**Kick-off: lidar survey drone for a rental fleet**

A survey equipment rental firm wants a multirotor drone that carries its own lidar. Crews change weekly and nobody owns the machine, so expect hard landings, rough vans and hurried set-up. We will build 100 a year.

What it must do:
- Carry a rated 20 kg when other payloads replace the lidar.
- Weigh 25 kg ready to survey.
- Fly a survey for 20 minutes with a fifth of the charge left, on packs the firm already stocks: six-cell, 22.2 V, 17 Ah, 65 × 190 × 76 mm, 2 kg.
- Take off from a 2.5 m square pad, propellers included.
- Come down under control with one motor dead, even at full payload.
- Take a touch-down at 1 m/s at full payload, on loose ground or tarmac.
- Let nothing hang lower than the lidar in flight; cameras hired in its place look sideways.
- Come apart without tools into items no longer than 1.1 m. Packs change without tools too.
- Have a stop that works whatever the flight controller does.
- Work in drizzle and dust, from -10 to 40 °C.

The lidar is ours, built round a bought scan engine (body 110 × 70 × 83 mm, 60 W), inertial unit and computer. Together they draw 96 W and must run 50 minutes on a battery of their own. The scan covers 100 degrees across the track and 20 along it, downward, and no part of the aircraft may stand in it.

Works cost should stay under 14,000 euros, without scan engine, inertial unit and flight packs.

We are a machining, sheet-metal and plastics shop. We don't lay up carbon, and our deburring barrel takes nothing longer than about 250 mm.

**Design reasoning**

**What the payload, the pad and a dead motor ask of the rotors**

1. *Weight.* The layout below comes to 16.2 kg empty. With 8 kg of packs and 20 kg of payload that is 44.2 kg, or 434 N. A landing at three times this weight puts 44.2 × 9.81 × 3 / 4 = 325 N on each foot. These two cases size the rotors and the landing gear.

2. *Six rotors.* Four can't stay level with one dead. Eight in a ring would fill the pad to its edges with only about 30 mm between tips, and add two arms with their motors, nearly 3 kg. Six on a radius of 745 leave 35 mm between tips and span 2,200. With one dead and its opposite idling, four give 4 × 124 = 496 N.

3. *Direct-drive outrunners.* At the greatest weight a rotor gives 72 N at 2.8 N m, against 3.7 rated. Flying on four takes about 2.8 × 108 / 72 = 4.2 N m, between the rating and the 5 N m peak, so it is for landing only. The 124 N of full thrust goes into the lower 6900 bearing, rated for over 1 kN static.

**An arm without carbon**

4. *A tube inside a fairing.* Carbon arms would be lighter, but we can't make them, and buying six per aircraft works against the cost aim. A bent 6061 tube, 35 × 1.5, carries the rotor; two formed ASA shells only fair it. Beyond the root fitting the tube sees 124 N × 0.489 m / 1,268 mm³ = 48 MPa. Ovalling in the bend raises this to an estimated 94 MPa, still to be tested.

5. *Motors hang, arms climb.* A motor on top would open its windings to rain; under the arm, the pod is its roof. The arm climbs because raised legs pass about 40 mm under the propellers. A level arm would put the propellers 65 mm lower, into the legs.

6. *Arms that come off.* A keyed spigot slides into a 7075 socket, a draw latch holds it, and a blind-mate plug carries power and signal. The root moment is 124 × 0.55 = 68 N m, which gives 66 MPa in the spigot. Floor and deck, 1.5 mm 7075 plates 70 mm apart, take it as about 970 N each. Six cross braces carry the shear between them.

**Legs that leave the view**

7. *Swinging legs.* Fixed legs must hang below the lidar. These swing 45 degrees outward, which lifts the feet to 450 mm above the standing ground line; the lidar's underside is at 352.

8. *A screw, not a motor at the pivot.* In a landing the pivot sees 325 N × 0.372 m = 121 N m. A gear motor for that would be heavy. An M6 × 1 screw has a lead angle of 3.4 degrees and locks itself. With the leg down, its crossbar works on an effective 40 mm, so the screw takes 3.0 kN, about 170 MPa in its core; it is hardened 420 steel. The 6 mm pivot pin sees about 80 MPa in double shear. Lifting needs only 1.4 N m (0.36 kg centred 0.4 m out). The screw gives 230 N × 20 mm = 4.6 N m less friction at its worst point. The 20 mm stroke at 250 rpm takes 5 s. Slots in the cheeks end the travel, so no sensor fault can drive a leg into a propeller.

9. *The legs are the spring.* Dampers would add mass and parts to service. The 25 × 16 × 2 tube of 7075 sees 325 × 341 / 640 = 173 MPa at its sleeve; splay and flattened bends bring an estimated 264 MPa. This needs feet that slide; whether the spring then gives enough at 1 m/s is open.

**Energy and the stop**

10. *Four packs.* Two packs lighten the aircraft to about 24 kg and 2.5 kW, but last only 0.8 × 755 / 2,460 h = 15 minutes. Four, as two series pairs of 44.4 V, give 0.8 × 1,510 / 3,100 h = 23 minutes. Hover draws 70 A, and 140 A at the greatest weight, so either 150 A string can carry the survey hover alone. At the greatest weight it can only while it holds 140 × 44.4 / 150 = 41.4 V; its sag is to be measured, and fuses, plugs and switches must be larger if it falls lower.

11. *A latching switch for each string.* Each opens on its own contact of the stop button or its own radio channel, past the flight controller. A broken lead doesn't drop the aircraft.

12. *Leads.* Power and signal run inside the spars. Slack in the pod lets first the motor and then the speed controller be lowered out and unplugged. Pack leads lie on the right, away from the compass in the satellite aerial on the left.

13. *Canopy.* Four catches let go by hand. The fin aerial's plug mates by itself as the canopy goes on, so a pack change needs no tools.

**Hanging and cooling the lidar**

14. *Two load levels.* Heavy payloads bolt to a 3 mm rack on four posts. The lidar hangs below it on four wire-rope isolators and two hangers with rotary latches. One hanger has a longer prong, so the lidar fits one way round only.

15. *A milled housing.* Printed nylon would trap the engine's 60 W. A gap pad leads the heat into a bridge across the aluminium floor, for 60 × 0.0015 / (6 × 0.048 × 0.060) = 5 K across the pad. The optics are sealed; the cooling air passes over the computer above the lid.

**Making 100 a year**

- Arm shells, canopy: ASA formed over simple tools, then trimmed on router or mill. Walls lean and have no undercuts.
- Floor, deck, belly plate, tray: laser-cut, then edges chamfered on the mill, since they don't fit the barrel. The tray is then folded.
- Legs: 7075 bent soft at a radius of 80, five depths, then hardened to T6. Spars: likewise, with two bends of one radius.
- Sockets, motor seats, hinge blocks, lidar housing: milled, with pocket corners rounded for the cutter. Spigots and bells: turned, then milled. Shafts: turned.
- Ribs, skirts, chassis walls, ankles, lidar covers: printed PA12, without tooling.
- Light lenses: moulded, as 600 a year carry a small tool.
- Bought: motor kits, bearings, propellers, controllers, gear motors, latches, isolators, electronics.

**Assembly and service**

1. Fit power board, switches, skirts and braces to the floor; add sockets, then deck.
2. Screw the retracts under the hub. Fit the belly plate with its avionics, plug them up, and slide in the walls. Two bolts free each wall again.
3. Fit mast, mount and legs.
4. Build the motors. Bond and pin each spar, close its shells, add controller and motor through the pod's mouth, and latch the arm in.
5. Add tray, packs and canopy; build the lidar upward from its housing and latch it on.
6. Check each motor's direction, then fit propellers.

**Check against the brief**

- 20 kg payload: met in the rotors, 2.8 of 3.7 N m; the rack is to be load-tested.
- 25 kg ready to survey: missed, at about 28 kg. This is the price of aluminium for carbon. Will the firm accept this and what the cures below add, or pay for bought carbon tubes and plates, if these save enough?
- 20 minutes: 23 calculated, without the weight that the cures below add; to be flown with them.
- 2.5 m pad: met, 2.2 m.
- One motor dead: missed. Lift is 1.14 times the greatest weight, too thin a margin; control is to be tested. Motors, controllers and each arm's 60 A fuse and plug must be stronger, and so heavier; the thrust that four rotors need to stay level in gusts has to be worked out. As neighbours turn opposite ways, four can't steer heading apart from tilt, so the flight controller must let heading go.
- 1 m/s touch-down: not shown on sliding feet. Each leg must spring 44.2 × 1² / (4 × 325) m = 34 mm, but its tube bends only about 21 at 325 N. What retract and hub add, and the load that results, are to be worked out, then tested. Missed on ground that grips: each leg becomes a strut of roughly 110 N/mm and passes 325 N at about 0.3 m/s. Each leg needs a damper after all, which must yield upright while the foot stays put, by 44.2 × 1² / (8 × 325) m = 17 mm or more while the rotors carry the weight.
- Nothing below the lidar: met, by about 100 mm.
- Items under 1.1 m, no tools: met. The longest is an arm with its propeller in line, 0.97 m.
- Pack change without tools: met.
- Independent stop: provided; to be tested. A shorted lead opens only one switch. A switch won't close on a broken one, but one that breaks later leaves its string live unless the other way, radio or button, is used, so the switches must report a break to the crew.
- Lidar for 50 minutes: 99 Wh / 98 W, fan included, = 61 minutes calculated; to be tested.
- Clear scan: the front feet stand ahead of the field and the rear ones behind it; the whole field is to be tested.
- Drizzle, dust, temperature: to be tested. With its scanner on, the lidar would run hottest standing on the ground, an estimated 40 K over ambient after 25 minutes. On a 40 °C day that is 80 °C, which burns a hand, so its computer is to run the scanner only in flight, which it can tell from the inertial unit; this control isn't in the model yet. How hot it comes back from a flight, just before crews unlatch it, is to be measured.
- Compass: pack currents turn the heading by an estimated 1 degree in hover and 2.5 at the greatest weight; the flight controller must correct for this from the measured current.
- Cost: not costed, so the 14,000 euros are open until parts and shop hours are added up. Formed shells, bent tubes, laser-cut plates and untooled prints serve it.

**Not yet fit for hurried crews**

The model that follows lacks the cures for a dead motor and gripping ground, the control that keeps the scanner off on the ground, and the switches' report of a broken lead. All four hold up its release, and so does the lidar's heat after a flight until it is measured; the weight waits for the firm's answer.

design.py (build123d, millimetres) builds the pieces and their assembly, and ends with product, the parts list, where each made piece names the folder of its shop programs. Its other words: bodies: what moves as one, the first standing still; joins: how the copies of a body hold; joints: a tree, each at 0 in the pose drawn; after: joints that move first; holds_by: the pair that keeps a setting, or hand, or load; stops: copies that meet at the end of a range; loops: pins that close a linkage; couples: gears, screws, belts and cables; cables: drawn only; order: each copy with the way it comes from, and how far; show: about six seconds of the product at work; along: threaded on before the wire is fixed; yearly: how many are made in a year; spec: the ratings, loads, sizes and flows of such a product; drives: what moves each axis; tools: tool points with their payload; balances: it walks, flies, swims or balances. Part 1 of 4:

FILE: design.py
import functools
import math
from itertools import accumulate

from build123d import *

# Six-rotor survey drone with a lidar under its belly. The nose points to -x.
# So the aircraft weighs 16.2 kg empty, and 44.2 kg with its packs and the rated 20 kg: the greatest weight, for which motors, rails and landing gear are sized.

# Layout
ARM_ANGLES = [30 + 60 * k for k in range(6)]
FLAT_ANGLES = [60 * k for k in range(6)]  # the hub's sides between the arms
LEG_ANGLE = 42
LEG_ANGLES = [LEG_ANGLE, 180 - LEG_ANGLE, 180 + LEG_ANGLE, -LEG_ANGLE]
PROP_ANGLES = [42, 19, 80, 95, 174, 35]
ROTOR_R = 745
RIM_Z = 727  # the canopy's rim and the arms' seam; heights on arm and canopy count from here
BELL_Z = 730  # the motors' lower face; heights in a motor count from here
CLEAR = {2.5: 2.9, 3: 3.4, 4: 4.5}  # clearance holes
COUNTERSINK = 9.2  # for ISO 10642 M4
PILOT = 2.3  # for a tapping screw of 2.9
CLINCH_HOLE = 4.2
GLUE, PRINT_GLUE = 0.1, 0.2  # bond lines; the wider round printed pieces

# Arm: rows of (seam x, z, half width; top x, z, half width; keel x, z, half width; ease in plan, ease in side view)
ARM_ROWS = [
    (205, 0, 30, 205, 23, 19, 205, -15, 24, 0, 0),
    (296, 0, 30, 281, 23, 19, 324, -15, 24, 14, 14),
    (357, 86, 30, 343, 118, 19, 371, 54, 24, 22, 22),
    (610, 70, 30, 612, 95, 19, 636, 43, 24, 28, 14),
    (700, 64, 64, 702, 86, 50, 688, 19, 56, 45, 8),
    (788, 59, 64, 783, 79, 50, 785, 19, 60, 36, 36),
    (822, 57, 37, 811, 76, 29, 814, 19, 35, 8, 8),
    (827, 57, 19, 815, 76, 15, 818, 19, 18, 0, 0),
]
ARM_WALL = 1.2
SHOULDER, KEEL_EDGE = 7, 6  # how far the rounded edges run along each face
ARM_RIBS, RIB_W, RIB_T = (430, 575), 6, 1.6
ARM_DRAIN_X, ARM_DRAIN = 290, 5  # in the keel, at the foot of the crank
POD_MOUTH = 102
SLIT_Z, SLIT_W, SLIT_R, LENS_PROUD = (43, 65), 7, 3, 0.5
LENS_WALL, LENS_FRONT, LENS_DRAFT, LENS_BOSS, LENS_BOSS_L, LAMP_BORE, LAMP_DEPTH = 1.5, 2, 1, 8.4, 5, 5.4, 8

# Spar and motor seat, which carry the rotor
# Full thrust, 124 N, gives 68 N m at the socket, 66 MPa in the spigot and 94 MPa in the lower bend.
# The arm bends at 20 Hz and the motor rocks at about 130 Hz, clear of the rotor (41 Hz in hover) and of its blades (82 Hz).
SPAR_D, SPAR_WALL, SPAR_BEND_R, SPAR_X = 35, 1.5, 78, 197
SPAR_RUNS = [(0, 100), (-45, 121), (4.3, 273)]  # (degrees below level, length from corner to corner)
STUB_D, STUB_BORE, STUB_L = SPAR_D - 2 * SPAR_WALL - 2 * GLUE, 28, 40  # the seat's end, bonded into the spar as the spigot's is
SEAT_W, SEAT_WALL, SEAT_HEAD, SEAT_PLATE, SEAT_EYE, BOSS_D, BOSS_HOLE = 46, 2.5, 10, 8, 32, 8.4, 9
SEAT_Z, NECK_Z, NECK_END, SEAT_POCKET_R = (51, 87), (55, 82), -34, 5.5  # NECK_END, LEAD_WINDOW_X and ESC_X count from the motor's axis
LEAD_WINDOW, LEAD_WINDOW_X = (18, 36), -75
# The speed controller is screwed to the seat, which spreads its heat, in the draught that the rotor draws from the shells' open root to the pod's mouth.
ESC_X, ESC, ESC_SCREW_Y, ESC_SUNK = -47, (32, 72, 13), 10, 4

# Arm root
SPIGOT_D, SPIGOT_BORE, SPIGOT_PLAY, SPIGOT_Z, SPIGOT_X = 32, 29, 0.06, 4, (142, 256)
SOCKET_X, SOCKET_D, SOCKET_FOOT, SOCKET_HEAD = (135, 195), 37, 16, 10
SOCKET_GAP, SOCKET_SCREWS, SOCKET_THREAD = (147, 175), (141, 181), 8.8
KEY_D, KEY_BORE, KEY_X, KEY_L = 4, 3.97, 190, 36
KEEPER_D, KEEPER_BORE, KEEPER_X, KEEPER_L = 6, 5.97, 240, 45  # pins the spar to the spigot; the latch's bail lies behind its lower end
NOTCH = 4  # in the spigot's nose, in line with the key; it clocks the plug
LATCH_Z, LATCH_SCREW_Y, LATCH_BASE = -27, 4.5, 2
RECEPTACLE_SCREW_Z, RECEPTACLE_FLANGE = -24, 2  # two screws under the bore clock the receptacle
GASKET_X, GASKET_T = 214, 10
GASKET_SQUEEZE = (1.2, 1.6, 2.8)  # drawn as cut, so far into the hood, the arm's flanks and its back: 25 to 30% of the foam

# Motor, an outrunner with an 81 x 18 stator
BELL_D, BELL_H, BELL_FLOOR, BELL_BORE = 90, 9, 1.5, 84
PROP_SEAT_D, PROP_SEAT_H = 44, 2  # a boss under the bell, which keeps the blades clear of its rim
BELL_HUB, BELL_NOSE, CAN_BORE, CAN_SEAT = 30, 13.5, 87, 3
VENTS, VENT_Z, VENT_H, VENT_ARC, VENT_CUTTER, VENT_DEPTH = 8, 3, 3, 20, 20, 5
STATOR_D, STATOR_BORE, STATOR_Z, SLOTS, POLES, AIR_GAP = 81, 26, (13, 31), 24, 28, 0.5
TOOTH, TOOTH_SHOE, YOKE, CARRIER_RIB = (9, 3.5), (1.4, 8), 2, 1.5  # the laminations are a narrow ring on a spoked aluminium carrier
COIL, END_TURNS, MAGNET = (6.6, 7.6), 2.5, (3, 7.5)
BEARING_BORE, BEARING_D, BEARING_W, BEARING_Z = 10, 22, 6, (11, 54)  # 6900
BASE_D, BASE_Z, BASE_FLANGE, BASE_NECK, BASE_BORE, BASE_COLLAR = 60, (10.5, 66), 6, 25, 19, 29
BASE_WINDOW, BASE_WINDOW_R = 15, 21
MOTOR_SCREWS = 36  # square of four M4
SHAFT_HEAD, SHAFT_SUNK, SHAFT_PILOT, SHAFT_THREAD, COLLAR_H = 14, 2, 9.5, 9, 2.5
SHAFT_BORE, SHAFT_BORE_L = 7, 55  # the shaft is hollow from its head
PRESS, BEARING_SEAT, STATOR_PLAY = 0.03, BEARING_D - 0.01, 0.06  # seat M7; the stator is bonded with retaining compound
JOURNAL_PLAY, SPACER_BORE, END_PLAY = 0.01, 10.2, 0.05  # the inner rings slide on (g6), and the collar clamps them and their spacer to the bell

# Propeller, bought, 28 inch: rows of (radius, chord, thickness, blade angle, height of the chord's middle)
# 45 N at 2,460 rpm and 1.8 N m in hover; 72 N at 3,100 rpm and 2.8 N m at the greatest weight; 124 N at 4,100 rpm and 5 N m. The tips stand level and don't droop
BLADE_ROWS = [(14, 34, 15, 0, -7.6), (26, 37, 12, 0, -6.1), (42, 43, 7, 7, -5), (66, 53, 5.4, 15, -5.8), (100, 63, 4.6, 17, -6), (145, 66, 4.1, 15.5, -5.6), (190, 63, 3.9, 13.5, -4.9), (235, 58.5, 3.6, 11.8, -4.1), (280, 54, 3.2, 10.5, -3.3), (320, 50, 2.8, 9.6, -2.6), (355, 46, 2.4, 9, -2)]
BLADE_EDGE, CAMBER = 1, 0.02
ROOT_D, ROOT_T = 48, 4.5
PROP_CIRCLE, PROP_BORE = 23, 14.1  # four M3 round the shaft's head
HUB_D, HUB_H, HUB_FLANGE, HUB_BORE = (48, 42), 19.5, 3, 38

# Canopy: rows of (height, rise toward the tail, lean of the wall; nose x; crease x, y; flank y; tail corner x, y; tail x; the crease's ease)
CANOPY_SKIRT = [(0, 0, 4, 191, 184, 113, 219, 184, 113, 191, 12), (60, 0, 4, 188, 180, 111, 215, 180, 111, 187, 10)]
CANOPY_WAIST = [CANOPY_SKIRT[-1], (66, 0, 18, 187, 179, 110, 209, 176, 110, 183, 6)]
CANOPY_FLANK = [CANOPY_WAIST[-1], (98, 8.5, 12, 186.5, 178, 110, 198, 166, 114, 176, 4)]
CANOPY_LEDGE = [CANOPY_FLANK[-1], (103, 8.5, 18, 186, 177, 110, 193, 161, 114, 172, 4)]  # it rises from the waist toward the tail
CANOPY_CROWN = [CANOPY_LEDGE[-1], (124, 6, 15, 185, 169, 114, 183, 154, 117, 166, 4), (141, 4, 22, 183, 160, 117, 172, 146, 120, 159, 4), (157, 3, 35, 177, 147, 120, 160, 136, 122, 150, 4), (166, 2.5, 52, 169, 133, 121, 150, 129, 121, 143, 4), (170, 2.5, 80, 156, 121, 112, 137, 119, 113, 132, 4)]
CANOPY_WALL, RIM_GAP = 1.3, 0.1
HOOD_END, HOOD_W, HOOD_H, HOOD_TOP_W = 218, 76, 36, 48
ROOF_PANEL, ROOF_PANEL_T = [(-148, 16), (-124, 82), (25, 82), (45, 60)], 0.8
FIN_X, FIN_STUB, FIN_FLARE = 118, 9, 21
FIN_STUD, FIN_STUD_L, FIN_NUT, FIN_HOLE = 14, 7, (17, 3), 14.5  # hole and nut pass the SMA plugs, one after the other
CATCH_W, CATCH_Z, CATCH_T, BARB = 16, (20, 32), 2.2, 2.2

# Hub and chassis
PLATE = 1.5
BELLY_Z, FLOOR_Z, DECK_Z = 616.5, 688, 758  # undersides
CHASSIS_H = FLOOR_Z - BELLY_Z - PLATE
FLOOR_APOTHEM, DECK_APOTHEM, PLATE_CORNER = 168, 150, 188
# A cross brace on each of the hub's six sides carries the shear between floor and deck. Full thrust on one arm racks the hub by about 1 mm at the motor;
# a full pitch input gives 100 MPa in the plates, and the rotors' ring rocks against the chassis above 40 Hz.
BRACE_R, BRACE_T, BRACE_SPAN, BRACE_BAR, BRACE_FOOT = 135, 6, 108, 5, (10, 8)
SKIRT_APOTHEM, SKIRT_WALL, LEDGE, LEDGE_T, SKIRT_SCREWS = 190, 1.6, 8, 3, [(140, -16), (140, 16)]
CHASSIS_END, CHASSIS_SIDE, CHASSIS_CORNER, CHASSIS_WALL = 156, 150, 155, 2
CHIN_H, CHIN_IN, CHIN_WINDOW, CHIN_FRAME, CHIN_RIM = 27, 24, (54, 18), (66, 27), 1
CHIN_SUNK = 3  # the window is closed behind, against the weather
END_POSTS, SIDE_POSTS, WALL_POST_D, WALL_NUT_HOLE = [(127, -40), (127, 40)], [(-55, 146), (55, 146)], 7.6, 5.4  # two bolts hold each wall, which slides out to open the avionics bay
WING_HOLE, WING_HOLE_DEPTH, WING_HOLE_T, WING_HOLES_Z = 3.5, 1, 35, (16, 58)  # blind, beside each leg
BEZEL, BEZEL_T, BEZEL_BOSS, BEZEL_Z, BEZEL_SCREW_Y, LENS_HOLE = (46, 33), 2, 4, 47, 16, 14.5  # heights on a wall count from its foot
MAST_T, MAST_SCREWS_Z, MAST_FOOT_T = 48, (14, 42), 5  # MAST_T: beside the front left leg
MAST_BORE, MAST_PAD = 9, (11, 14)  # the bore passes the aerial's plugs, MMCX and JST GH of four poles
MAST_ROWS = [(4, 162, 48, 14, 18), (22, 180, 66, 18, 19), (44, 201, 90, 19, 17), (170, 232, 97, 19, 15), (198, 231, 93, 44, 44)]  # (height, radius, beside the leg, depth, width); the canopy lifts past the aerial
GNSS_R, GNSS_H, GNSS_SCREW_R = 50, 17, 29

# Flight packs and avionics
PACK, PACK_PITCH = (65, 190, 76), 66
PACK_POLE, PACK_POLE_Z, PACK_PLUG = 16, 30, (11, 18)  # two sockets in one end
TRAY, TRAY_T, TRAY_LIP, TRAY_SCREWS = (272, 192), 2, 14, (2 * PACK_PITCH, 150)
PAD_T, STRAP_W, STRAP_T = 4, 20, 1
STANDOFF_H, BOARD_T = 8, 1.6
TRAY_Z = DECK_Z + STANDOFF_H
PDB_APOTHEM, PDB_SCREW_R, PDB_SCREW_ANGLES = 76, 68, (0, 120, 240)
PDB_ARM_R, PDB_TAP_R, PDB_SENSE_R, POLE_PITCH = 62, 52, 52, 7.2  # where the plugs stand
PACK_ANGLES, PDB_PLUS, PDB_MINUS = (120, 60), (0, 10), (24, 0)  # both strings lie on the right, away from the compass; the second's sockets on the power board, the first's stand opposite
SWITCH, SWITCH_R, SWITCH_POLE = (30, 48, 18), 115, 12  # one for each string of packs
DECK_WINDOW = 2 * PDB_APOTHEM + 8  # the power board comes out through it
DRIVER, DRIVER_X, DRIVER_SCREWS = (46, 70), 80, (38, 62)
DRIVER_PLUGS = [(8, 25), (-8, 25), (-8, -25), (8, -25)]  # one for each leg
DRIVER_SUPPLY, DRIVER_SIGNAL = (18, 0), (-18, 0)
FC, FC_PAD_T = (90, 44, 32), 3
RADIO, RADIO_Y, RECEIVER_X = (52, 30, 14), 80, -85  # radio, video transmitter and satellite receiver have cases of one size
CASE_SCREW, CASE_THREAD = 12, 6  # two M3 under each case
REGULATOR, REGULATOR_R, REGULATOR_ANGLES = (22, 44, 12), 110, (300, 0, 180)
LOOM_HOLE, LOOM_HOLES = 25, [(-62, 118), (62, 118)]  # in the deck, for the packs' leads
# The fin aerial's leads end in a plug inside the canopy's tail, which mates by itself with a floating coupling in the deck as the canopy goes on.
COUPLING_X, COUPLING_D, COUPLING_H, COUPLING_LEAD_IN = 162, 22, (14, 10), 2  # COUPLING_H: below and above the deck's underside
COUPLING_FLANGE, COUPLING_SCREW_Y, COUPLING_LUG = (14, 42), 16, (178, 48)
AERIAL_PLUG_D, AERIAL_PLUG_Z, AERIAL_PLUG_L, AERIAL_FLANGE_T = 16, 45, (11, 10), 2  # its seat above the canopy's rim, and its length below and above that
HOLDER_Z, HOLDER_WALL, HOLDER_BOSS = (38, 59), 2.5, 10
FLOOR_HOLE_R = 90  # holes of the same size in the floor, for signal leads

# Leg: a flat tube whose centre line runs in the leg's upright plane
LEG_W, LEG_D, LEG_WALL, LEG_CORNER, LEG_BEND_R = 25, 16, 2, 3, 80  # 7075 bends no tighter than five depths
PIVOT = (170, 651)  # radius and height; places in a retract count from here
LEG_OFFSET, LEG_START = 19, -7  # where the tube begins, across and along itself
LEG_RUNS = [(55, 63), (17, 110), (75, 371), (55, 207)]  # (degrees below level, length from corner to corner)
LEG_SWING = 45  # the cheeks' slots end here, 39 mm under the propellers
SLEEVE_WALL, SLEEVE_PLAY, SLEEVE_DEPTH, SLEEVE_SLIT, SLIT_L = (2.2, 3.2), 0.1, 35, 1.5, 18
LEG_PIN, LEG_PIN_HOLE, LEG_PIN_AT, LEG_PIN_DISH = 6, 6.2, 10, 10  # a spring button keeps the leg in its sleeve; a thumb frees it in the dish once the lever is open
SLEEVE_W, SLEEVE_D = LEG_W + 2 * (SLEEVE_WALL[0] + SLEEVE_PLAY), LEG_D + 2 * (SLEEVE_WALL[1] + SLEEVE_PLAY)
EAR_L, EAR_H = 8, 8
ANKLE_RUN, ANKLE_MOUTH, ANKLE_BOSS, ANKLE_PLAY = 8, 34, 9, 0.25
FOOT_T, FOOT_PLAY, FOOT_Z, FOOT_TOP, FOOT_ROCK = 8, 0.3, 23, 10, 10
FOOT_BORE = 4.3
TOE_X, TOE_R, FOOT_HOLE, FOOT_HOLE_X, FOOT_RECESS = 40, 7.5, 9, 21, 1

# Retract
CHEEK_T, CHEEK_Y, CHEEK_X, TAB_X = 3, 16, (-58, 10), (-54, -38)
PIN_D, PIN_PLAY, PIN_HEAD, CLIP_GROOVE, CLIP_T = 6, 0.03, 9, 5, 0.7
BUSH_D, BUSH_L, BUSH_FLANGE, BUSH_FLANGE_T = 8, 8, 10, 1
SCREW_DROP, FORK_ANGLE, FORK_L, FORK_W, FORK_GAP, FORK_ROOT = 20, 45, 33, (15, 12), 15, 8  # FORK_W: to the inner tine, which takes the landing, and to the outer
FORK_TIP_W, CHEEK_HOLES, CHEEK_HOLE = 9, [(-11, z) for z in (-10, -4, 2)], 2.5
NUT_D, TRUNNION_D, TRUNNION_PLAY, LASER_PLAY = 16, 10, 0.1, 0.3
LEAD_D, LEAD_PITCH, LEAD_HEAD, LEAD_HEAD_L, LEAD_TIP = 6, 1, 9, 12.2, 11
THRUST_WASHER_T = 1  # behind the lead screw's head, so that the gear motor's shaft takes no thrust
CARRIER_X, CARRIER_BORE, CARRIER_SCREWS, CARRIER_THREAD = (-53, -31), 10.5, (-47, -37), 7.5
TIE_Y, TIE_THREAD, TIE_ACCESS = 10, 8.5, 9  # the screws that tie floor and belly plate to each screw block
CARRIER_POCKET, CARRIER_WALL = (12, 46), 3
GEARMOTOR_D, GEARMOTOR_L, GEARMOTOR_SHAFT, GEARMOTOR_SCREWS, GEARMOTOR_BOSS = 20, 44, 4, 15, 0.6
FLAG, FLAG_R = (-22, 16), 4
SENSORS, SENSOR_D, SENSOR_L = [(-22, 16), (-26.5, -10)], 5, 15  # an edge passes each just before the leg is up or down, where the motor creeps on to the slot's end; a dead sensor only lets it arrive faster

# Damped mount
POST_R, POST_H, POST_D, POST_WAIST = 143, 18, 10, 6
RACK_T, FRAME_T = 3, 2.5
RACK_Z = BELLY_Z - POST_H - RACK_T
MOUNT_X, FRAME, FRAME_BAR = 8, (170, 146), 18
FRAME_SCREWS, DAMPERS, DAMPER_H = (70, 128), (144, 132), 18
HANGER_Z = RACK_Z - 2 * FRAME_T - DAMPER_H  # heights on a hanger count from here
HANGER_BAND, STRUT_X, STRUT_W, STRUT_Z, HANGER_BAR_Z, PRONG_L, TONGUE = 13, 33, 7, (-33, -51), (-67.5, -59.5), 13, 14
HANGER_KEY = (20.5, 26, 9)  # from x, to x, drop: the right hanger's longer prong stops a lidar that is turned round

# Lidar: x from its nose, z from its lowest point
LIDAR_AT = (-140, 0, 352)
LIDAR_L, LIDAR_W, LIDAR_H = 369, 117, 183
HOUSING_L, HOUSING_H, LID_T, BAND_T = 213, 105, 3, 6
SEAM_Z = HOUSING_H + LID_T
KEEL_Z, NOSE_CHAMFER = 7, 5
HOUSING_ROWS = [(0, 62, 39), (84, 62, 39), (HOUSING_L, 34, 36.5)]  # (x, height of the chine, half width at z = 0)
HOUSING_SIDE = [(0, 33), (9, 0), (16, 0), (16, 60), (84, 60), (84, 14), (110, KEEL_Z)]
WINDOW_X, WINDOW_TOP, WINDOW_BAR, WINDOW_R, GLASS_T = (16, 84), 60, 7, 8.5, 2
LUG_L, LUG_Z, TAIL_WALL, TAIL_SCREW_X, TAIL_SCREWS_Z = 18, (36, 102), 2.8, 225, (41, 96)
LUG_NOTCH, LUG_NOTCH_R = (48, 89), 8.5  # between each lug's two screws
BAND_PLAY, BAND_ROOM = 0.2, 0.7  # the band hangs on the lugs, and has room under them for its print's scatter
POCKET_R, BAY_W, BAY_Z, POST_L = 10.5, 111, 63, 10
# The scanner's 60 W go through a gap pad into a bridge across the housing's floor, and so into its flanks.
BRIDGE_X, BRIDGE_Z, HEAT_PAD, END_WALL = (136, 186), 20.5, (48, 60, 2), 3  # the pad is squeezed by a quarter
CHAMBER_END, BEHIND_WINDOW = HOUSING_L - END_WALL, WINDOW_X[1] + 4
TROUGHS = [  # (from x, to x, width, floor)
    (END_WALL, CHAMBER_END, 92, 42), (9, CHAMBER_END, 76, BRIDGE_Z), (BEHIND_WINDOW, CHAMBER_END, 92, 30), (BEHIND_WINDOW, CHAMBER_END, 86, BRIDGE_Z),
    (BRIDGE_X[1], CHAMBER_END, 76, 10), (9, BRIDGE_X[0], 76, 18), (95, BRIDGE_X[0], 76, 14), (112, BRIDGE_X[0], 76, 10),
]
SEAL_T, SEAL_ROOM, LAND_D = 1, 0.7, 6.4  # the lid stands on four lands and squeezes its seal by 30%; the optics are shut in dry air
KEEL_RECESSES, KEEL_RECESS_T = [(130, 22, 32), (188, 36, 50)], 0.6  # (x, length, width)
TAIL_SLOPE, TAIL_X, COVER_END, COVER_TOP_W, COVER_EDGE, COVER_WALL = 30, 297, 331, 100, 9, 1.8
CAP_SEAM, CAP_FACE, CAP_BEVEL = (22, 63), (124, 37), 9
RAIL_X, RAIL_Y, RAIL_W, RAIL_H, RAIL_NOSE = (6, 168), 51.5, 10, 23, (55, 6, 10)
RAIL_BOLTS, RAIL_HOLES, RAIL_HOLE_Z, RAIL_FINS = (70, 148), (118, 137, 159), 127, (3, 7, 11)
FRONT_POST, REAR_POST = ((x - POST_L / 2, x + POST_L / 2) for x in RAIL_BOLTS)
BAYS = [  # terraces in the flanks between the bolts' posts
    (END_WALL, FRONT_POST[0], BAY_W, BAY_Z), (FRONT_POST[1], REAR_POST[0], BAY_W, BAY_Z), (BEHIND_WINDOW, REAR_POST[0], 108, 54), (BEHIND_WINDOW, REAR_POST[0], 101, 42),
    (REAR_POST[1], CHAMBER_END, BAY_W, 46), (REAR_POST[1], CHAMBER_END, 102, 36),
]
EDGE_SCREWS, EDGE_SCREW_Z, EDGE_SEAT = (13, 40), 113, 57
RECESS = [(47, SEAM_Z), (60, 132), (170, 132), (170, SEAM_Z)]
SOCKET_THREAD_D, BUTTON_THREAD_D, PANEL_LAMP_D = 9, 16, 3
PANEL_SOCKETS, PANEL_SOCKET_Z, BUTTON_Z, PANEL_LAMPS = (-35, -16, 16, 35), 166, 150, (-33, -23, 23, 33)
CASE_W, CASE_Z, CASE_R, CASE_X, CASE_WALL = 86, (21, 107), 16, 245, 2
CLIP_X, CLIP_Z, CLIP_BARB, CLIP_BUTTON = (285, 326), (39, 49), 1.5, 7  # a sprung tongue with a button in each flank of the battery
TONGUE_SCREW_X, CASE_REST_X, CASE_RAIL_Y, CASE_PLAY = 303, 320, 21, 0.3
SCANNER_X, SCANNER_W, MIRROR_Z, SCANNER_SCREWS = (96, 206), 70, 68, [(106, -25), (106, 25), (196, 0)]
IMU_X, IMU, COMPUTER_X, COMPUTER, UNIT_SCREW_Y = 102, (56, 60, 42), 172, (68, 64, 30), 37
LID_HOLE, SCANNER_LEAD = (58, 30, 16), 3  # x, y and size of the hole, which passes the scanner's M12 plug; a slit grommet closes it round the lead


def sin(a):
    return math.sin(math.radians(a))


def cos(a):
    return math.cos(math.radians(a))


def tan(a):
    return math.tan(math.radians(a))


def polar(r, angle, beside=0):
    return r * cos(angle) - beside * sin(angle), r * sin(angle) + beside * cos(angle)


def grid(size, x=0):
    return [(x + i * size[0] / 2, j * size[1] / 2) for i in (-1, 1) for j in (-1, 1)]


def both_sides(half):
    """An outline that is symmetric about its first axis, from the half above it."""
    return [*half, *((x, -y) for x, y in half[::-1] if y)]


def left_and_right(half):
    """An outline that is symmetric about its second axis, from the right half."""
    return [*half, *((-x, y) for x, y in half[::-1] if x)]


def polygon(points, radius=0):
    """A face through points; radius rounds every corner, or each by its own."""
    area = sum(a[0] * b[1] - a[1] * b[0] for a, b in zip(points, [*points[1:], points[0]]))
    face = Face(Wire.make_polygon([Vector(*p) for p in (points if area > 0 else points[::-1])]))
    for point, r in zip(points, radius if isinstance(radius, list) else [radius] * len(points)):
        if r:
            face = face.fillet_2d(r, [min(face.vertices(), key=lambda v: (Vector(v) - Vector(*point)).length)])
    return face


def turned(profile, axis=Axis.Z):
    """Revolves (radius, place along the axis) points."""
    plane = {"Z": Plane.XZ, "X": Plane.YX, "Y": Plane.XY}["XYZ"[list(axis.direction).index(1)]]
    return revolve(plane * polygon(profile), axis)


def rod(start, way, d, length):
    return Solid.make_cylinder(d / 2, length, Plane(start, z_dir=way))


def bore(start, way, d, length):
    add(rod(start, way, d, length), mode=Mode.SUBTRACT)


def block(x, y, z):
    """A box between the given pairs of coordinates."""
    return Solid.make_box(x[1] - x[0], y[1] - y[0], z[1] - z[0], Plane((x[0], y[0], z[0])))


def across(face, y0, y1):
    """A side view drawn through from y0 to y1."""
    return Solid.extrude(Plane.XZ.offset(-y0) * face, (0, y1 - y0, 0))


def along(face, x0, x1):
    """An end view drawn through from x0 to x1."""
    return Solid.extrude(Plane.YZ.offset(x0) * face, (x1 - x0, 0, 0))


def upright(face, z0, z1):
    return Solid.extrude(Plane.XY.offset(z0) * face, (0, 0, z1 - z0))


def pm(half):
    return -half, half


def holes(spots, d):
    """Round holes in the sketch that is being drawn."""
    with Locations(*spots):
        Circle(d / 2, mode=Mode.SUBTRACT)


def eased(corners, eases):
    """A closed outline through corners, each rounded over its ease (0 leaves it sharp), as the control points of its edges."""
    spans = [(c + (a - c).normalized() * e, c, c + (b - c).normalized() * e) for a, c, b, e in zip(corners[-1:] + corners, corners, corners[1:] + corners[:1], eases)]
    edges = []
    for span, following, e in zip(spans, spans[1:] + spans[:1], eases):
        edges += [list(span)] * (e > 0) + [[span[2], following[0]]]
    return edges


def outline_wire(edges):
    return Wire([Edge.make_line(*e) if len(e) == 2 else Edge.make_bezier(*e) for e in edges])


def lofted(outlines):
    """A smooth solid through outlines: each stretch runs through three of them, and shares its last with the next."""
    faces = [Face(outline_wire(outlines[0])), Face(outline_wire(outlines[-1]))]
    for first, middle, last in zip(outlines[::2], outlines[1::2], outlines[2::2]):
        for a, m, b in zip(first, middle, last):
            faces.append(Face.make_bezier_surface([a, [q * 2 - (p + r) / 2 for p, q, r in zip(a, m, b)], b]))
    return Solid(Shell(faces)).fix()


UP, DOWN, FORE, AFT, LEFT, RIGHT = (0, 0, 1), (0, 0, -1), (-1, 0, 0), (1, 0, 0), (0, -1, 0), (0, 1, 0)


# ---------------------------------------------------------------- arm

ARM_RUN = [0, *accumulate(math.dist(a[:3], b[:3]) for a, b in zip(ARM_ROWS, ARM_ROWS[1:]))]
MOTOR_SPOTS = grid((MOTOR_SCREWS, MOTOR_SCREWS))
MOTOR_FACE = BELL_Z - RIM_Z + BASE_Z[1]


def arm_height(x, line):
    """The height at x of the seam (0), the top (1) or the keel (2)."""
    points = [row[3 * line:3 * line + 2] for row in ARM_ROWS]
    (x0, z0), (x1, z1) = next(pair for pair in zip(points, points[1:]) if x <= pair[1][0])
    return z0 + (z1 - z0) * (x - x0) / (x1 - x0)


def screw_seat(x):
    return round(arm_height(ROTOR_R + x, 1) - 0.7, 1)


def arm_row(s):
    """The arm's nine sizes at the distance s along its seam."""
    row = []
    for column in range(9):
        values = [r[column] for r in ARM_ROWS]
        rates = [(b - a) / (t - u) for a, b, u, t in zip(values, values[1:], ARM_RUN, ARM_RUN[1:])]
        value = values[0] + rates[0] * s
        for r, corner, before, after in zip(ARM_ROWS[1:], ARM_RUN[1:], rates, rates[1:]):
            ease, past = r[9 if column % 3 == 2 else 10], s - corner
            value += (after - before) * (past if past > ease else (past + ease) ** 2 / (4 * ease) if past > -ease else 0)
        row.append(value)
    return row


def arm_section(s, side, wall=0.0, past=0.0):
    """Half of the arm's section, above (1) or below (-1) the seam, wall inside the skin and carried on past the seam."""
    def points(s):
        r = arm_row(s)
        x, z, w = r[3:6] if side > 0 else r[6:9]
        return Vector(r[0], r[2], r[1]), Vector(x, w, z)

    (seam, edge), (seam_on, edge_on) = points(s), points(s + 0.1)
    flank = edge - seam
    up = Vector(flank.X, 0, flank.Z)
    roof = Vector(RIGHT).cross(edge_on - edge).normalized()
    inset = [wall / abs(flank.cross(way).normalized().Y) for way in (seam_on - seam, edge_on - edge)]
    low = seam - flank * (past / up.length) - Vector(0, inset[0], 0)
    top = seam + flank * (1 - wall / abs(roof.dot(up))) - Vector(0, inset[1], 0)
    ease = (SHOULDER if side > 0 else KEEL_EDGE) - 0.7 * wall
    return eased([low, top, *(Vector(p.X, -p.Y, p.Z) for p in (top, low))], [0, ease, ease, 0])


@functools.cache
def arm_body(side, wall=0.0, past=0.0):
    """One half of the arm as a solid, or with wall the room in it, which runs past the seam and the open root."""
    turns = sorted({corner + way * ease for row, corner in zip(ARM_ROWS[1:-1], ARM_RUN[1:]) for ease in row[9:] for way in (-1, 1)})
    tip = 1.2 * wall * (ARM_RUN[-1] - ARM_RUN[-2]) / (ARM_ROWS[-1][0] - ARM_ROWS[-2][0])
    stations = [-past, *turns, ARM_RUN[-1] - tip]
    stations = [s for a, b in zip(stations, stations[1:]) for s in (a, (a + b) / 2)] + stations[-1:]
    return lofted([arm_section(s, side, wall, past) for s in stations])


def light_slit(play=0.0):
    return polygon(left_and_right([(SLIT_W / 2 - play, SLIT_Z[0] + play), (SLIT_W / 2 - play, SLIT_Z[1] - play)]), SLIT_R - play)


def arm_shell(side):
    """Half of the fairing round the spar; the halves are cemented at the seam and bonded to the ribs."""
    with BuildPart() as shell:
        add(arm_body(side))
        add(arm_body(side, ARM_WALL, 3), mode=Mode.SUBTRACT)
        add(along(light_slit(), ARM_ROWS[-1][3] - 3, ARM_ROWS[-1][0] + 3), mode=Mode.SUBTRACT)
        if side > 0:
            for x, y in MOTOR_SPOTS:
                bore((ROTOR_R + x, y, MOTOR_FACE), UP, BOSS_HOLE, 20)
        else:
            bore((ROTOR_R, 0, ARM_ROWS[-1][7] - 2), UP, POD_MOUTH, 8)
            for x, d in ((KEEPER_X, KEEPER_D + 0.5), (ARM_DRAIN_X, ARM_DRAIN)):
                bore((x, 0, ARM_ROWS[0][7] - 2), UP, d, 6)
    return shell.part


def make_arm_top():
    return arm_shell(1)


def make_arm_bottom():
    return arm_shell(-1)


def corners_of(x, z, runs):
    """The corners of a bent tube's centre line."""
    points = [Vector(x, 0, z)]
    for angle, length in runs:
        points.append(points[-1] + Vector(cos(angle), 0, -sin(angle)) * length)
    return points


SPAR_CORNERS = corners_of(SPAR_X, SPIGOT_Z, SPAR_RUNS)
SPAR_END = Pos(SPAR_CORNERS[-1]) * Rot(0, SPAR_RUNS[-1][0], 0)  # x along the tube
STUB = Pos(-ROTOR_R, 0, 0) * SPAR_END  # the same place in the motor seat


def make_spar():
    with BuildPart() as spar:
        with BuildLine():
            FilletPolyline(*SPAR_CORNERS, radius=SPAR_BEND_R)
        with BuildSketch(Plane(SPAR_CORNERS[0], RIGHT, AFT)):
            Circle(SPAR_D / 2)
            Circle(SPAR_D / 2 - SPAR_WALL, mode=Mode.SUBTRACT)
        sweep()
        bore((KEEPER_X, 0, SPIGOT_Z - SPAR_D), UP, KEEPER_D, 2 * SPAR_D)
        add(SPAR_END * rod((-STUB_L / 2, -SPAR_D, 0), RIGHT, KEY_D, 2 * SPAR_D), mode=Mode.SUBTRACT)
    return spar.part


def arm_rib(x):
    """A rim for the shells, a collar for the spar, and four spokes."""
    def room(wall):
        slab = block((x - RIB_W / 2, x + RIB_W / 2), pm(50), (0, 130))
        return (arm_body(1, wall, 0.1) & slab) + (arm_body(-1, wall, 0.1) & slab)

    rim, reach = ARM_WALL + PRINT_GLUE, SPAR_RUNS[-1][1]
    with BuildPart() as rib:
        add(room(rim))
        collar = [rod((0, 0, 0), FORE, SPAR_D + 2 * (PRINT_GLUE + RIB_T), reach), block((-reach, 0), pm(RIB_T / 2), pm(60)), block((-reach, 0), pm(60), pm(RIB_T / 2))]
        add(room(rim + RIB_T).cut(*(SPAR_END * solid for solid in collar)), mode=Mode.SUBTRACT)
        add(SPAR_END * rod((0, 0, 0), FORE, SPAR_D + 2 * PRINT_GLUE, reach), mode=Mode.SUBTRACT)
    return rib.part


def make_inner_rib():
    return arm_rib(ARM_RIBS[0])


def make_outer_rib():
    return arm_rib(ARM_RIBS[1])


SEAT_X = STUB.position.X  # the shoulder, from the motor's axis
ESC_SPOTS = [(ESC_X, y) for y in pm(ESC_SCREW_Y)]
FLANGE_ROOM = BASE_D + 0.2  # the arc that the motor base stands against


def seat_pocket():
    return polygon(both_sides([(SEAT_X + 4, SEAT_W / 2 - SEAT_WALL), (-FLANGE_ROOM / 2 - SEAT_WALL, SEAT_W / 2 - SEAT_WALL)]), SEAT_POCKET_R)


def make_motor_seat():
    """A stub for the spar, a channel with the speed controller under it, and a plate whose bosses stand in the pod's roof, so that the motor's screws clamp metal only."""
    half, head, plate = SEAT_W / 2, SEAT_X + SEAT_HEAD, MOTOR_FACE + SEAT_PLATE
    side = [(SEAT_X - 3, SEAT_Z[0]), (head, SEAT_Z[0]), (head, NECK_Z[0]), (-half, NECK_Z[0]), (-half, MOTOR_FACE), (half, MOTOR_FACE), (half, plate), (NECK_END, plate), (NECK_END, NECK_Z[1]), (head, NECK_Z[1]), (head, SEAT_Z[1]), (SEAT_X - 3, SEAT_Z[1])]
    with BuildPart() as seat:
        add(across(polygon(side), -half, half))
        bore((0, 0, SEAT_Z[0]), UP, FLANGE_ROOM, MOTOR_FACE - SEAT_Z[0])
        with Locations(STUB):
            add(block((-10, 0), pm(SEAT_W), pm(SEAT_W)), mode=Mode.SUBTRACT)
            stub = [(0, -STUB_L), (STUB_D / 2 - 0.6, -STUB_L), (STUB_D / 2, 0.6 - STUB_L), (STUB_D / 2, 0), (0, 0)]
            add(revolve(Plane.YX * polygon(stub), Axis.X, mode=Mode.PRIVATE))
            bore((-STUB_L, 0, 0), AFT, STUB_BORE, STUB_L + 6)
            bore((-STUB_L / 2, -SPAR_D, 0), RIGHT, KEY_BORE, 2 * SPAR_D)
        add(upright(seat_pocket(), NECK_Z[0] + 2 * SEAT_WALL, SEAT_Z[1]), mode=Mode.SUBTRACT)
        with BuildSketch(Plane((LEAD_WINDOW_X, 0, SEAT_Z[0]))):
            RectangleRounded(*LEAD_WINDOW, SEAT_POCKET_R)
        extrude(amount=SEAT_Z[1] - SEAT_Z[0], mode=Mode.SUBTRACT)
        bore((0, 0, MOTOR_FACE), UP, SEAT_EYE, SEAT_PLATE)
        for x, y in MOTOR_SPOTS:
            add(rod((x, y, plate), UP, BOSS_D, screw_seat(x) - plate))
            bore((x, y, MOTOR_FACE), UP, CLEAR[4], 20)
        for x, y in ESC_SPOTS:
            bore((x, y, NECK_Z[0]), UP, 3, 2 * SEAT_WALL)
    return seat.part


LENS_X = ARM_ROWS[-1][3]
LAMP_AT = (LENS_X - LENS_BOSS_L, 0, 52)


def lens_taper(section, x, to):
    """An end view drawn from the lens's parting face at x, with the mould's draft."""
    return Solid.extrude_taper(Plane.YZ.offset(x) * section, (to - x, 0, 0), LENS_DRAFT)


def lens_front(back=0.0):
    """All that lies behind the pod's tip, or so far behind it."""
    seam_x, seam_z, _, top_x, top_z, _, keel_x, keel_z = ARM_ROWS[-1][:8]
    tip = [(x + LENS_PROUD - back, z) for x, z in ((keel_x, keel_z), (seam_x, seam_z), (top_x, top_z))]
    return across(polygon([(LAMP_AT[0] - 1, keel_z), *tip, (LAMP_AT[0] - 1, top_z)]), *pm(LENS_BOSS))


def lens_body():
    with BuildPart() as body:
        add(lens_taper(light_slit(), LENS_X, ARM_ROWS[-1][0] + 1))
        add(lens_front(), mode=Mode.INTERSECT)
        for way_ in (AFT, FORE):
            add(Solid.make_cone(LENS_BOSS / 2, LENS_BOSS / 2 - LENS_BOSS_L * tan(LENS_DRAFT), LENS_BOSS_L, Plane((LENS_X, 0, LAMP_AT[2]), z_dir=way_)))
    return body.part


def make_lens():
    """A clear cap that stands in the slit; its slotted boss holds the lamp."""
    with BuildPart() as hollow:
        add(lens_taper(light_slit(LENS_WALL), LAMP_AT[0], ARM_ROWS[-1][0]))
        add(lens_front(LENS_FRONT), mode=Mode.INTERSECT)
        fillet([e for e in hollow.edges() if e.bounding_box().min.X > LENS_X], LENS_WALL / 3)
    with BuildPart() as lens:
        add(lens_body())
        add(hollow.part, mode=Mode.SUBTRACT)
        add(Solid.make_cone(LAMP_BORE / 2, LAMP_BORE / 2 - LAMP_DEPTH * tan(LENS_DRAFT), LAMP_DEPTH, Plane(LAMP_AT, z_dir=AFT)), mode=Mode.SUBTRACT)
    return lens.part


def spigot_profile():
    r, inner, length, step = (SPIGOT_D - SPIGOT_PLAY) / 2, SPIGOT_BORE / 2, SPIGOT_X[1] - SPIGOT_X[0], SOCKET_X[1] - SPIGOT_X[0] + 1
    return [(inner, 0), (r - 0.7, 0), (r, 1.2), (r, step), (STUB_D / 2, step + 1), (STUB_D / 2, length - 1), (STUB_D / 2 - 0.4, length), (inner, length)]


def notch_outline(play=0.0):
    return polygon(both_sides([(0, NOTCH / 2 - play), (NOTCH, NOTCH / 2 - play)]), [0, 1.5, 1.5, 0])


def make_spigot():
    with BuildPart() as spigot:
        turned(spigot_profile(), Axis.X)
        bore((KEY_X - SPIGOT_X[0], -SPIGOT_D, 0), RIGHT, KEY_BORE, 2 * SPIGOT_D)
        bore((KEEPER_X - SPIGOT_X[0], 0, -SPIGOT_D), UP, KEEPER_BORE, 2 * SPIGOT_D)
        add(across(notch_outline(), 0, SPIGOT_D), mode=Mode.SUBTRACT)
    return spigot.part


SOCKET_Z = (FLOOR_Z + PLATE - RIM_Z - SPIGOT_Z, DECK_Z - RIM_Z - SPIGOT_Z)  # foot and head, from the bore's axis
SOCKET_FILLET, SOCKET_FLAT, SOCKET_LEAD_IN = 5.5, 18, 0.6
KEY_SLOT, KEY_FLOOR = KEY_D + 0.1, KEY_X - KEY_D / 2 - 0.1


def socket_section():
    with BuildSketch() as section:
        Circle(SOCKET_D / 2)
        Rectangle(SOCKET_FOOT, -SOCKET_Z[0], align=(Align.CENTER, Align.MAX))
        Rectangle(SOCKET_HEAD, SOCKET_Z[1], align=(Align.CENTER, Align.MIN))
        fillet([v for v in section.vertices() if abs(v.Y) > 1 and abs(math.hypot(v.X, v.Y) - SOCKET_D / 2) < 0.01], SOCKET_FILLET)
    return section.face()


def make_socket():
    """Takes an arm's spigot, between floor and deck."""
    with BuildPart() as socket:
        add(along(socket_section(), *SOCKET_X))
        for z in ((SOCKET_Z[0], -SOCKET_FLAT), (SOCKET_FLAT, SOCKET_Z[1])):
            add(block(SOCKET_GAP, pm(SOCKET_D), z), mode=Mode.SUBTRACT)
        bore((SOCKET_X[0], 0, 0), AFT, SPIGOT_D, SOCKET_X[1] - SOCKET_X[0])
        add(Solid.make_cone(SPIGOT_D / 2 + SOCKET_LEAD_IN, SPIGOT_D / 2, SOCKET_LEAD_IN, Plane((SOCKET_X[1], 0, 0), z_dir=FORE)), mode=Mode.SUBTRACT)
        add(block((KEY_FLOOR, SOCKET_X[1]), pm(SOCKET_D), pm(KEY_SLOT / 2)), mode=Mode.SUBTRACT)
        for x in SOCKET_SCREWS:
            bore((x, 0, SOCKET_Z[0]), UP, 4, SOCKET_THREAD)
            bore((x, 0, SOCKET_Z[1]), DOWN, 4, SOCKET_THREAD)
        for y in pm(LATCH_SCREW_Y):
            bore((SOCKET_X[1], y, LATCH_Z - SPIGOT_Z), FORE, 3, SOCKET_THREAD)
            bore((SOCKET_X[0], y, RECEPTACLE_SCREW_Z), AFT, 3, SOCKET_THREAD)
    return socket.part


def hood_outline(wall):
    w, top, h = HOOD_W / 2 - wall, HOOD_TOP_W / 2 - 0.5 * wall, HOOD_H - wall
    shoulder = (w - 1, 0.45 * HOOD_H - 0.3 * wall)
    return polygon(left_and_right([(w, 0), shoulder, (top, h)]), [0, 20 - wall, 16 - wall, 16 - wall, 20 - wall, 0])


def make_gasket():
    """Foam arch that closes a hood round its arm."""
    _, _, seam, _, height, top = ARM_ROWS[0][:6]
    hood, flank, back = GASKET_SQUEEZE
    with BuildPart() as gasket:
        with BuildSketch():
            add(hood_outline(CANOPY_WALL - hood))
            add(polygon(left_and_right([(seam - flank, 0), (top - flank + (seam - top) * back / height, height - back)]), [0, 9, 9, 0]), mode=Mode.SUBTRACT)
        extrude(amount=GASKET_T)
    return gasket.part


# ---------------------------------------------------------------- motor and propeller

PROP_SPOTS = [polar(PROP_CIRCLE / 2, 45 + 90 * k) for k in range(4)]
BASE_WINDOWS = [polar(BASE_WINDOW_R, 90 * k) for k in range(4)]
COLLAR_Z = BEARING_Z[1] + BEARING_W + END_PLAY
SHAFT_TOP = COLLAR_Z - 0.3
SPACER_Z = (BEARING_Z[0] + BEARING_W, BEARING_Z[1] + END_PLAY)

def base_profile():
    (low, top), seat, inner, stator = BASE_Z, BEARING_SEAT / 2, BASE_BORE / 2, (STATOR_BORE - STATOR_PLAY) / 2
    under, step = top - BASE_FLANGE, STATOR_Z[1]
    outside = [(stator - 0.5, low), (stator, low + 1), (stator, step), (BASE_COLLAR / 2, step), (BASE_COLLAR / 2, step + 2), (BASE_NECK / 2, step + 2), (BASE_NECK / 2, under), (BASE_D / 2, under), (BASE_D / 2, top - 0.5), (BASE_D / 2 - 0.5, top)]
    return [*outside, (seat + 0.4, top), (seat, top - 0.4), (seat, BEARING_Z[1]), (inner, BEARING_Z[1]), (inner, BEARING_Z[0] + BEARING_W), (seat, BEARING_Z[0] + BEARING_W), (seat, low + 0.4), (seat + 0.4, low)]


def make_motor_base():
    with BuildPart() as base:
        turned(base_profile())
        with Locations(*((x, y, BASE_Z[1]) for x, y in MOTOR_SPOTS)):
            Hole(2, BASE_FLANGE)
        with Locations(*((x, y, BASE_Z[1]) for x, y in BASE_WINDOWS)):
            Hole(BASE_WINDOW / 2, BASE_FLANGE)
    return base.part


def bell_profile():
    """The bell as turned, before its ring-shaped hollow is milled."""
    r, seat, top, hole = BELL_D / 2, (CAN_BORE - 0.06) / 2, BELL_H + CAN_SEAT, BEARING_BORE / 2
    boss = [(SHAFT_HEAD / 2 + 0.1, -PROP_SEAT_H), (PROP_SEAT_D / 2, -PROP_SEAT_H), (PROP_SEAT_D / 2, 0)]
    return [*boss, (r - 0.6, 0), (r, 0.6), (r, BELL_H), (seat, BELL_H), (seat, top - 0.4), (seat - 0.4, top), (hole, top), (hole, SHAFT_SUNK), (SHAFT_HEAD / 2 + 0.1, SHAFT_SUNK)]


VENT_R = BELL_D / 2 + VENT_CUTTER / 2 - VENT_DEPTH


def make_bell():
    with BuildPart() as bell:
        turned(bell_profile())
        bore((0, 0, BEARING_Z[0]), UP, BELL_BORE, CAN_SEAT)
        for d, z in ((BELL_NOSE, BELL_H), (BELL_HUB, BELL_FLOOR)):
            add(rod((0, 0, z), UP, BELL_BORE, BELL_H) - rod((0, 0, z), UP, d, BELL_H), mode=Mode.SUBTRACT)
        with BuildSketch(Plane.XY.offset(VENT_Z)):
            for k in range(VENTS):
                SlotArc(Edge.make_circle(VENT_R, start_angle=k * 360 / VENTS, end_angle=k * 360 / VENTS + VENT_ARC), VENT_CUTTER)
        extrude(amount=VENT_H, mode=Mode.SUBTRACT)
        for x, y in PROP_SPOTS:
            bore((x, y, -PROP_SEAT_H), UP, 3, PROP_SEAT_H + BELL_H)
    return bell.part


def shaft_profile():
    head, seat, journal = SHAFT_HEAD / 2, (BEARING_BORE + PRESS) / 2, (BEARING_BORE - JOURNAL_PLAY) / 2
    return [(0, -SHAFT_PILOT), (head - 0.6, -SHAFT_PILOT), (head, 0.6 - SHAFT_PILOT), (head, SHAFT_SUNK), (seat, SHAFT_SUNK), (seat, BEARING_Z[0] - 1), (journal, BEARING_Z[0]), (journal, SHAFT_TOP - 0.5), (journal - 0.3, SHAFT_TOP), (0, SHAFT_TOP)]


def make_motor_shaft():
    with BuildPart() as shaft:
        turned(shaft_profile())
        bore((0, 0, SHAFT_TOP), DOWN, 4, SHAFT_THREAD)
        bore((0, 0, -SHAFT_PILOT), UP, SHAFT_BORE, SHAFT_BORE_L)
    return shaft.part


def make_bearing_spacer():
    with BuildPart() as spacer:
        with BuildSketch():
            Circle(BELL_NOSE / 2)
            holes([(0, 0)], SPACER_BORE)
        extrude(amount=SPACER_Z[1] - SPACER_Z[0])
    return spacer.part


def collar_profile():
    return [(CLEAR[4] / 2, 0), (BELL_NOSE / 2, 0), (BELL_NOSE / 2, COLLAR_H - 0.4), (BELL_NOSE / 2 - 0.4, COLLAR_H), (CLEAR[4] / 2, COLLAR_H)]


def make_shaft_collar():
    with BuildPart() as collar:
        turned(collar_profile())
    return collar.part


def blade_frame(row, hand):
    """The plane of a blade's section: x along the chord toward the leading edge."""
    r, _, _, angle, z = row
    return Plane((r, 0, z), (0, hand * cos(angle), sin(angle)), (hand, 0, 0))


def blade(hand):
    """One blade along x; hand is 1 if it turns anticlockwise seen from above."""
    sections = []
    for row in BLADE_ROWS:
        half, thick, land = row[1] / 2, row[2] - BLADE_EDGE, BLADE_EDGE / 2
        camber = CAMBER * row[1] * min(row[3] / 12, 1)
        upper, lower = ([Vector(half, way * land), Vector(0.85 * half, way * (land + 0.85 * thick) + camber), Vector(-0.1 * half, way * (land + 0.45 * thick) + 1.6 * camber), Vector(-half, way * land)][::way] for way in (1, -1))
        sections.append(blade_frame(row, hand) * outline_wire([upper, [upper[-1], lower[0]], lower, [lower[-1], upper[0]]]))
    return Solid.make_loft(sections)


def propeller(hand):
    """The blades' roots blend into the hub, which clamps their flat middle."""
    with BuildPart() as prop:
        with PolarLocations(0, 2):
            add(blade(hand))
        bore((0, 0, -ROOT_T), DOWN, HUB_D[0] + 0.4, HUB_H)
        add(rod((0, 0, 0), DOWN, ROOT_D, ROOT_T))
        for (x, y), d in [((0, 0), PROP_BORE), *((spot, CLEAR[3]) for spot in PROP_SPOTS)]:
            bore((x, y, 0), DOWN, d, ROOT_T)
    return prop.part


def make_propeller_ccw():
    return propeller(1)


def make_propeller_cw():
    return propeller(-1)


def hub_profile():
    hole, top, low = SHAFT_HEAD / 2 + 0.1, HUB_D[0] / 2, HUB_D[1] / 2
    return [(hole, 0), (hole, -HUB_FLANGE), (HUB_BORE / 2, -HUB_FLANGE), (HUB_BORE / 2, -HUB_H), (low - 0.8, -HUB_H), (low, 1.2 - HUB_H), (top, -2), (top, 0)]


def make_propeller_hub():
    with BuildPart() as hub:
        turned(hub_profile())
        for x, y in PROP_SPOTS:
            bore((x, y, 0), DOWN, CLEAR[3], HUB_FLANGE)
    return hub.part


# ---------------------------------------------------------------- canopy


def canopy_section(row, wall):
    z, rise, lean, nose, crease_x, crease_y, flank, corner_x, corner_y, tail, ease = row
    plan = [Vector(*p) for p in both_sides([(-nose - 3, 0), (-crease_x, crease_y), (0, flank), (corner_x, corner_y), (tail + 3, 0)])]
    corners = []
    for a, c, b in zip(plan[-1:] + plan, plan, plan[1:] + plan[:1]):
        m, n = ((q - p).normalized().cross(Vector(UP)) for p, q in ((a, c), (c, b)))
        p = c + (m + n) * (wall * cos(lean) / (1 + m.dot(n)))
        corners.append(Vector(p.X, p.Y, z + p.X * tan(rise) - wall * sin(lean) * (z > 0)))
    return outline_wire(eased(corners, [85, ease, 52, 13, 70, 13, 52, ease]))


@functools.cache
def canopy_body(wall=0.0, hood_end=HOOD_END):
    """The canopy as a solid, or with wall the room under it."""
    with BuildPart() as body:
        for rows in (CANOPY_SKIRT, CANOPY_WAIST, CANOPY_FLANK, CANOPY_LEDGE, CANOPY_CROWN):
            add(Solid.make_loft([canopy_section(row, wall) for row in rows]))
        with PolarLocations(0, 6, ARM_ANGLES[0]):
            add(along(hood_outline(wall), DECK_APOTHEM, hood_end))
    return body.part


ROOF = Pos(0, 0, CANOPY_CROWN[-1][0]) * Rot(0, -CANOPY_CROWN[-1][1], 0)


def make_canopy():
    with BuildPart() as canopy:
        add(canopy_body())
        add(canopy_body(CANOPY_WALL, HOOD_END + 2), mode=Mode.SUBTRACT)
        add(ROOF * rod((FIN_X, 0, -4), UP, FIN_HOLE, 8), mode=Mode.SUBTRACT)
    return canopy.part


def make_roof_panel():
    with BuildPart() as panel:
        extrude(polygon(both_sides(ROOF_PANEL), 12), ROOF_PANEL_T)
    return panel.part


def make_canopy_catch():
    """Bonded inside a flank. Its square barb springs under the skirt's ledge, and a pull only turns it further in; it lets go when the flank is pressed, a pair at a time."""
    def wall(z):
        (_, *low), (high_z, *high) = CANOPY_SKIRT
        return (low[5] + (high[5] - low[5]) * z / high_z) * cos(30) - CANOPY_WALL - GLUE

    face, (low, high), under = SKIRT_APOTHEM - LEDGE, CATCH_Z, -LEDGE_T - RIM_GAP - 0.1
    side = [(wall(low), low), (wall(high), high), (face - CATCH_T, high), (face - CATCH_T, under - 8), (face - 1, under - 8), (face + BARB, under - 1), (face + BARB, under), (face, under), (face, low)]
    with BuildPart() as catch:
        add(across(polygon(side), *pm(CATCH_W / 2)))
    return catch.part


COUPLING_SPOTS = [(COUPLING_X, y) for y in pm(COUPLING_SCREW_Y)]


def make_plug_holder():
    """A shelf for the aerial's plug, bonded inside the canopy's tail."""
    def room(wall):
        return Solid.make_loft([canopy_section(row, CANOPY_WALL + PRINT_GLUE + wall) for row in CANOPY_SKIRT])

    front, back, half, shelf = COUPLING_X - AERIAL_PLUG_D / 2 - HOLDER_WALL, SKIRT_APOTHEM + 10, COUPLING_FLANGE[1] / 2, AERIAL_PLUG_Z + HOLDER_WALL
    with BuildPart() as holder:
        add(block((COUPLING_X, back), pm(half), HOLDER_Z))
        add(room(HOLDER_WALL), mode=Mode.SUBTRACT)
        add(block((front, back), pm(half), (AERIAL_PLUG_Z, shelf)))
        for x, y in COUPLING_SPOTS:
            add(across(polygon([(x, shelf), (back, shelf), (back, HOLDER_Z[1]), (x, AERIAL_PLUG_Z + HOLDER_BOSS - 1)]), y - 1, y + 1))
            add(rod((x, y, AERIAL_PLUG_Z), UP, 7, HOLDER_BOSS))
            bore((x, y, AERIAL_PLUG_Z), UP, PILOT, HOLDER_BOSS - 1)
        bore((COUPLING_X, 0, AERIAL_PLUG_Z), UP, AERIAL_PLUG_D + 2 * PRINT_GLUE, HOLDER_WALL)
        add(room(0), mode=Mode.INTERSECT)
    return holder.part


# ---------------------------------------------------------------- hub and chassis

SOCKET_SPOTS = [polar(x, a) for a in ARM_ANGLES for x in SOCKET_SCREWS]
SKIRT_SPOTS = [polar(x, a, y) for a in FLAT_ANGLES for x, y in SKIRT_SCREWS]
BRACE_SPOTS = [polar(BRACE_R, a, y) for a in FLAT_ANGLES for y in pm(BRACE_SPAN / 2)]
TIE_X = sum(CARRIER_X) / 2
TIE_SPOTS = [polar(PIVOT[0] + TIE_X, a, y) for a in LEG_ANGLES for y in pm(TIE_Y)]
REGULATOR_SPOTS = [polar(REGULATOR_R, a, y) for a in REGULATOR_ANGLES for y in pm(CASE_SCREW)]
SWITCH_SPOTS = [polar(SWITCH_R, a, y) for a in PACK_ANGLES for y in pm(CASE_SCREW)]
RADIO_SPOTS = grid((2 * CASE_SCREW, 2 * RADIO_Y)) + [(RECEIVER_X, y) for y in pm(CASE_SCREW)]
GNSS_SPOTS = [polar(GNSS_SCREW_R, a) for a in FLAT_ANGLES[::2]]
POST_SPOTS = [polar(POST_R, a) for a in LEG_ANGLES]
WALL_SPOTS = [(way * x, way * y) for way in (1, -1) for x, y in END_POSTS + SIDE_POSTS]
PDB_SPOTS = [polar(PDB_SCREW_R, a) for a in PDB_SCREW_ANGLES]
DRIVER_SPOTS = grid(DRIVER_SCREWS, DRIVER_X)
FLOOR_HOLES = [polar(FLOOR_HOLE_R, a) for a in ARM_ANGLES]
BELLY_HOLE, BELLY_HOLE_D = (48, -46), 12  # for the aerial's lead to the lidar


def chassis_plan(inset=0.0, end=CHASSIS_END):
    """The chassis' eight-sided plan; its corner faces stand square to the legs."""
    x, y, corner = end - inset, CHASSIS_SIDE - inset, CHASSIS_CORNER - inset
    quarter = [(x, (corner - x * cos(LEG_ANGLE)) / sin(LEG_ANGLE)), ((corner - y * sin(LEG_ANGLE)) / cos(LEG_ANGLE), y)]
    return both_sides(left_and_right(quarter))


def hub_plan(apothem):
    """Six sides, drawn out to a tongue at each socket."""
    tongue = [(-30, apothem, 0), (0, PLATE_CORNER, -12), (0, PLATE_CORNER, 12)]
    return polygon([polar(r, a + turn, beside) for a in ARM_ANGLES for turn, r, beside in tongue], [0 if apothem > 160 else 60, 5, 5] * 6)


def cheek_slots():
    for a in LEG_ANGLES:
        with Locations(*(polar(PIVOT[0] + sum(TAB_X) / 2, a, y) for y in pm(CHEEK_Y + CHEEK_T / 2))):
            Rectangle(TAB_X[1] - TAB_X[0] + LASER_PLAY, CHEEK_T + LASER_PLAY, rotation=a, mode=Mode.SUBTRACT)


def make_floor():
    with BuildPart() as floor:
        with BuildSketch():
            add(hub_plan(FLOOR_APOTHEM))
            holes(SOCKET_SPOTS + TIE_SPOTS, CLEAR[4])
            holes(SKIRT_SPOTS + BRACE_SPOTS + REGULATOR_SPOTS + SWITCH_SPOTS, CLEAR[3])
            holes(PDB_SPOTS, CLINCH_HOLE)
            holes(WALL_SPOTS, WALL_NUT_HOLE)
            holes(FLOOR_HOLES, LOOM_HOLE)
            holes([(0, 0)], 110)
            cheek_slots()
        extrude(amount=PLATE)
    return floor.part


def make_deck():
    with BuildPart() as deck:
        with BuildSketch():
            add(hub_plan(DECK_APOTHEM))
            add(polygon(both_sides([(DECK_APOTHEM - 10, COUPLING_LUG[1] / 2), (COUPLING_LUG[0], COUPLING_LUG[1] / 2)]), [0, 8, 8, 0]))
            holes(SOCKET_SPOTS, CLEAR[4])
            holes(grid(TRAY_SCREWS), CLINCH_HOLE)
            holes(LOOM_HOLES, LOOM_HOLE)
            holes(BRACE_SPOTS + COUPLING_SPOTS, CLEAR[3])
            holes([(COUPLING_X, 0)], COUPLING_D + LASER_PLAY)
            holes(TIE_SPOTS, TIE_ACCESS)
            holes([polar(114, a) for a in (0, 180)], 44)
            holes([(0, 0)], DECK_WINDOW)
        extrude(amount=PLATE)
    return deck.part


BRACE_H = DECK_Z - FLOOR_Z - PLATE
BRACE_ENDS = grid((BRACE_SPAN, BRACE_H))
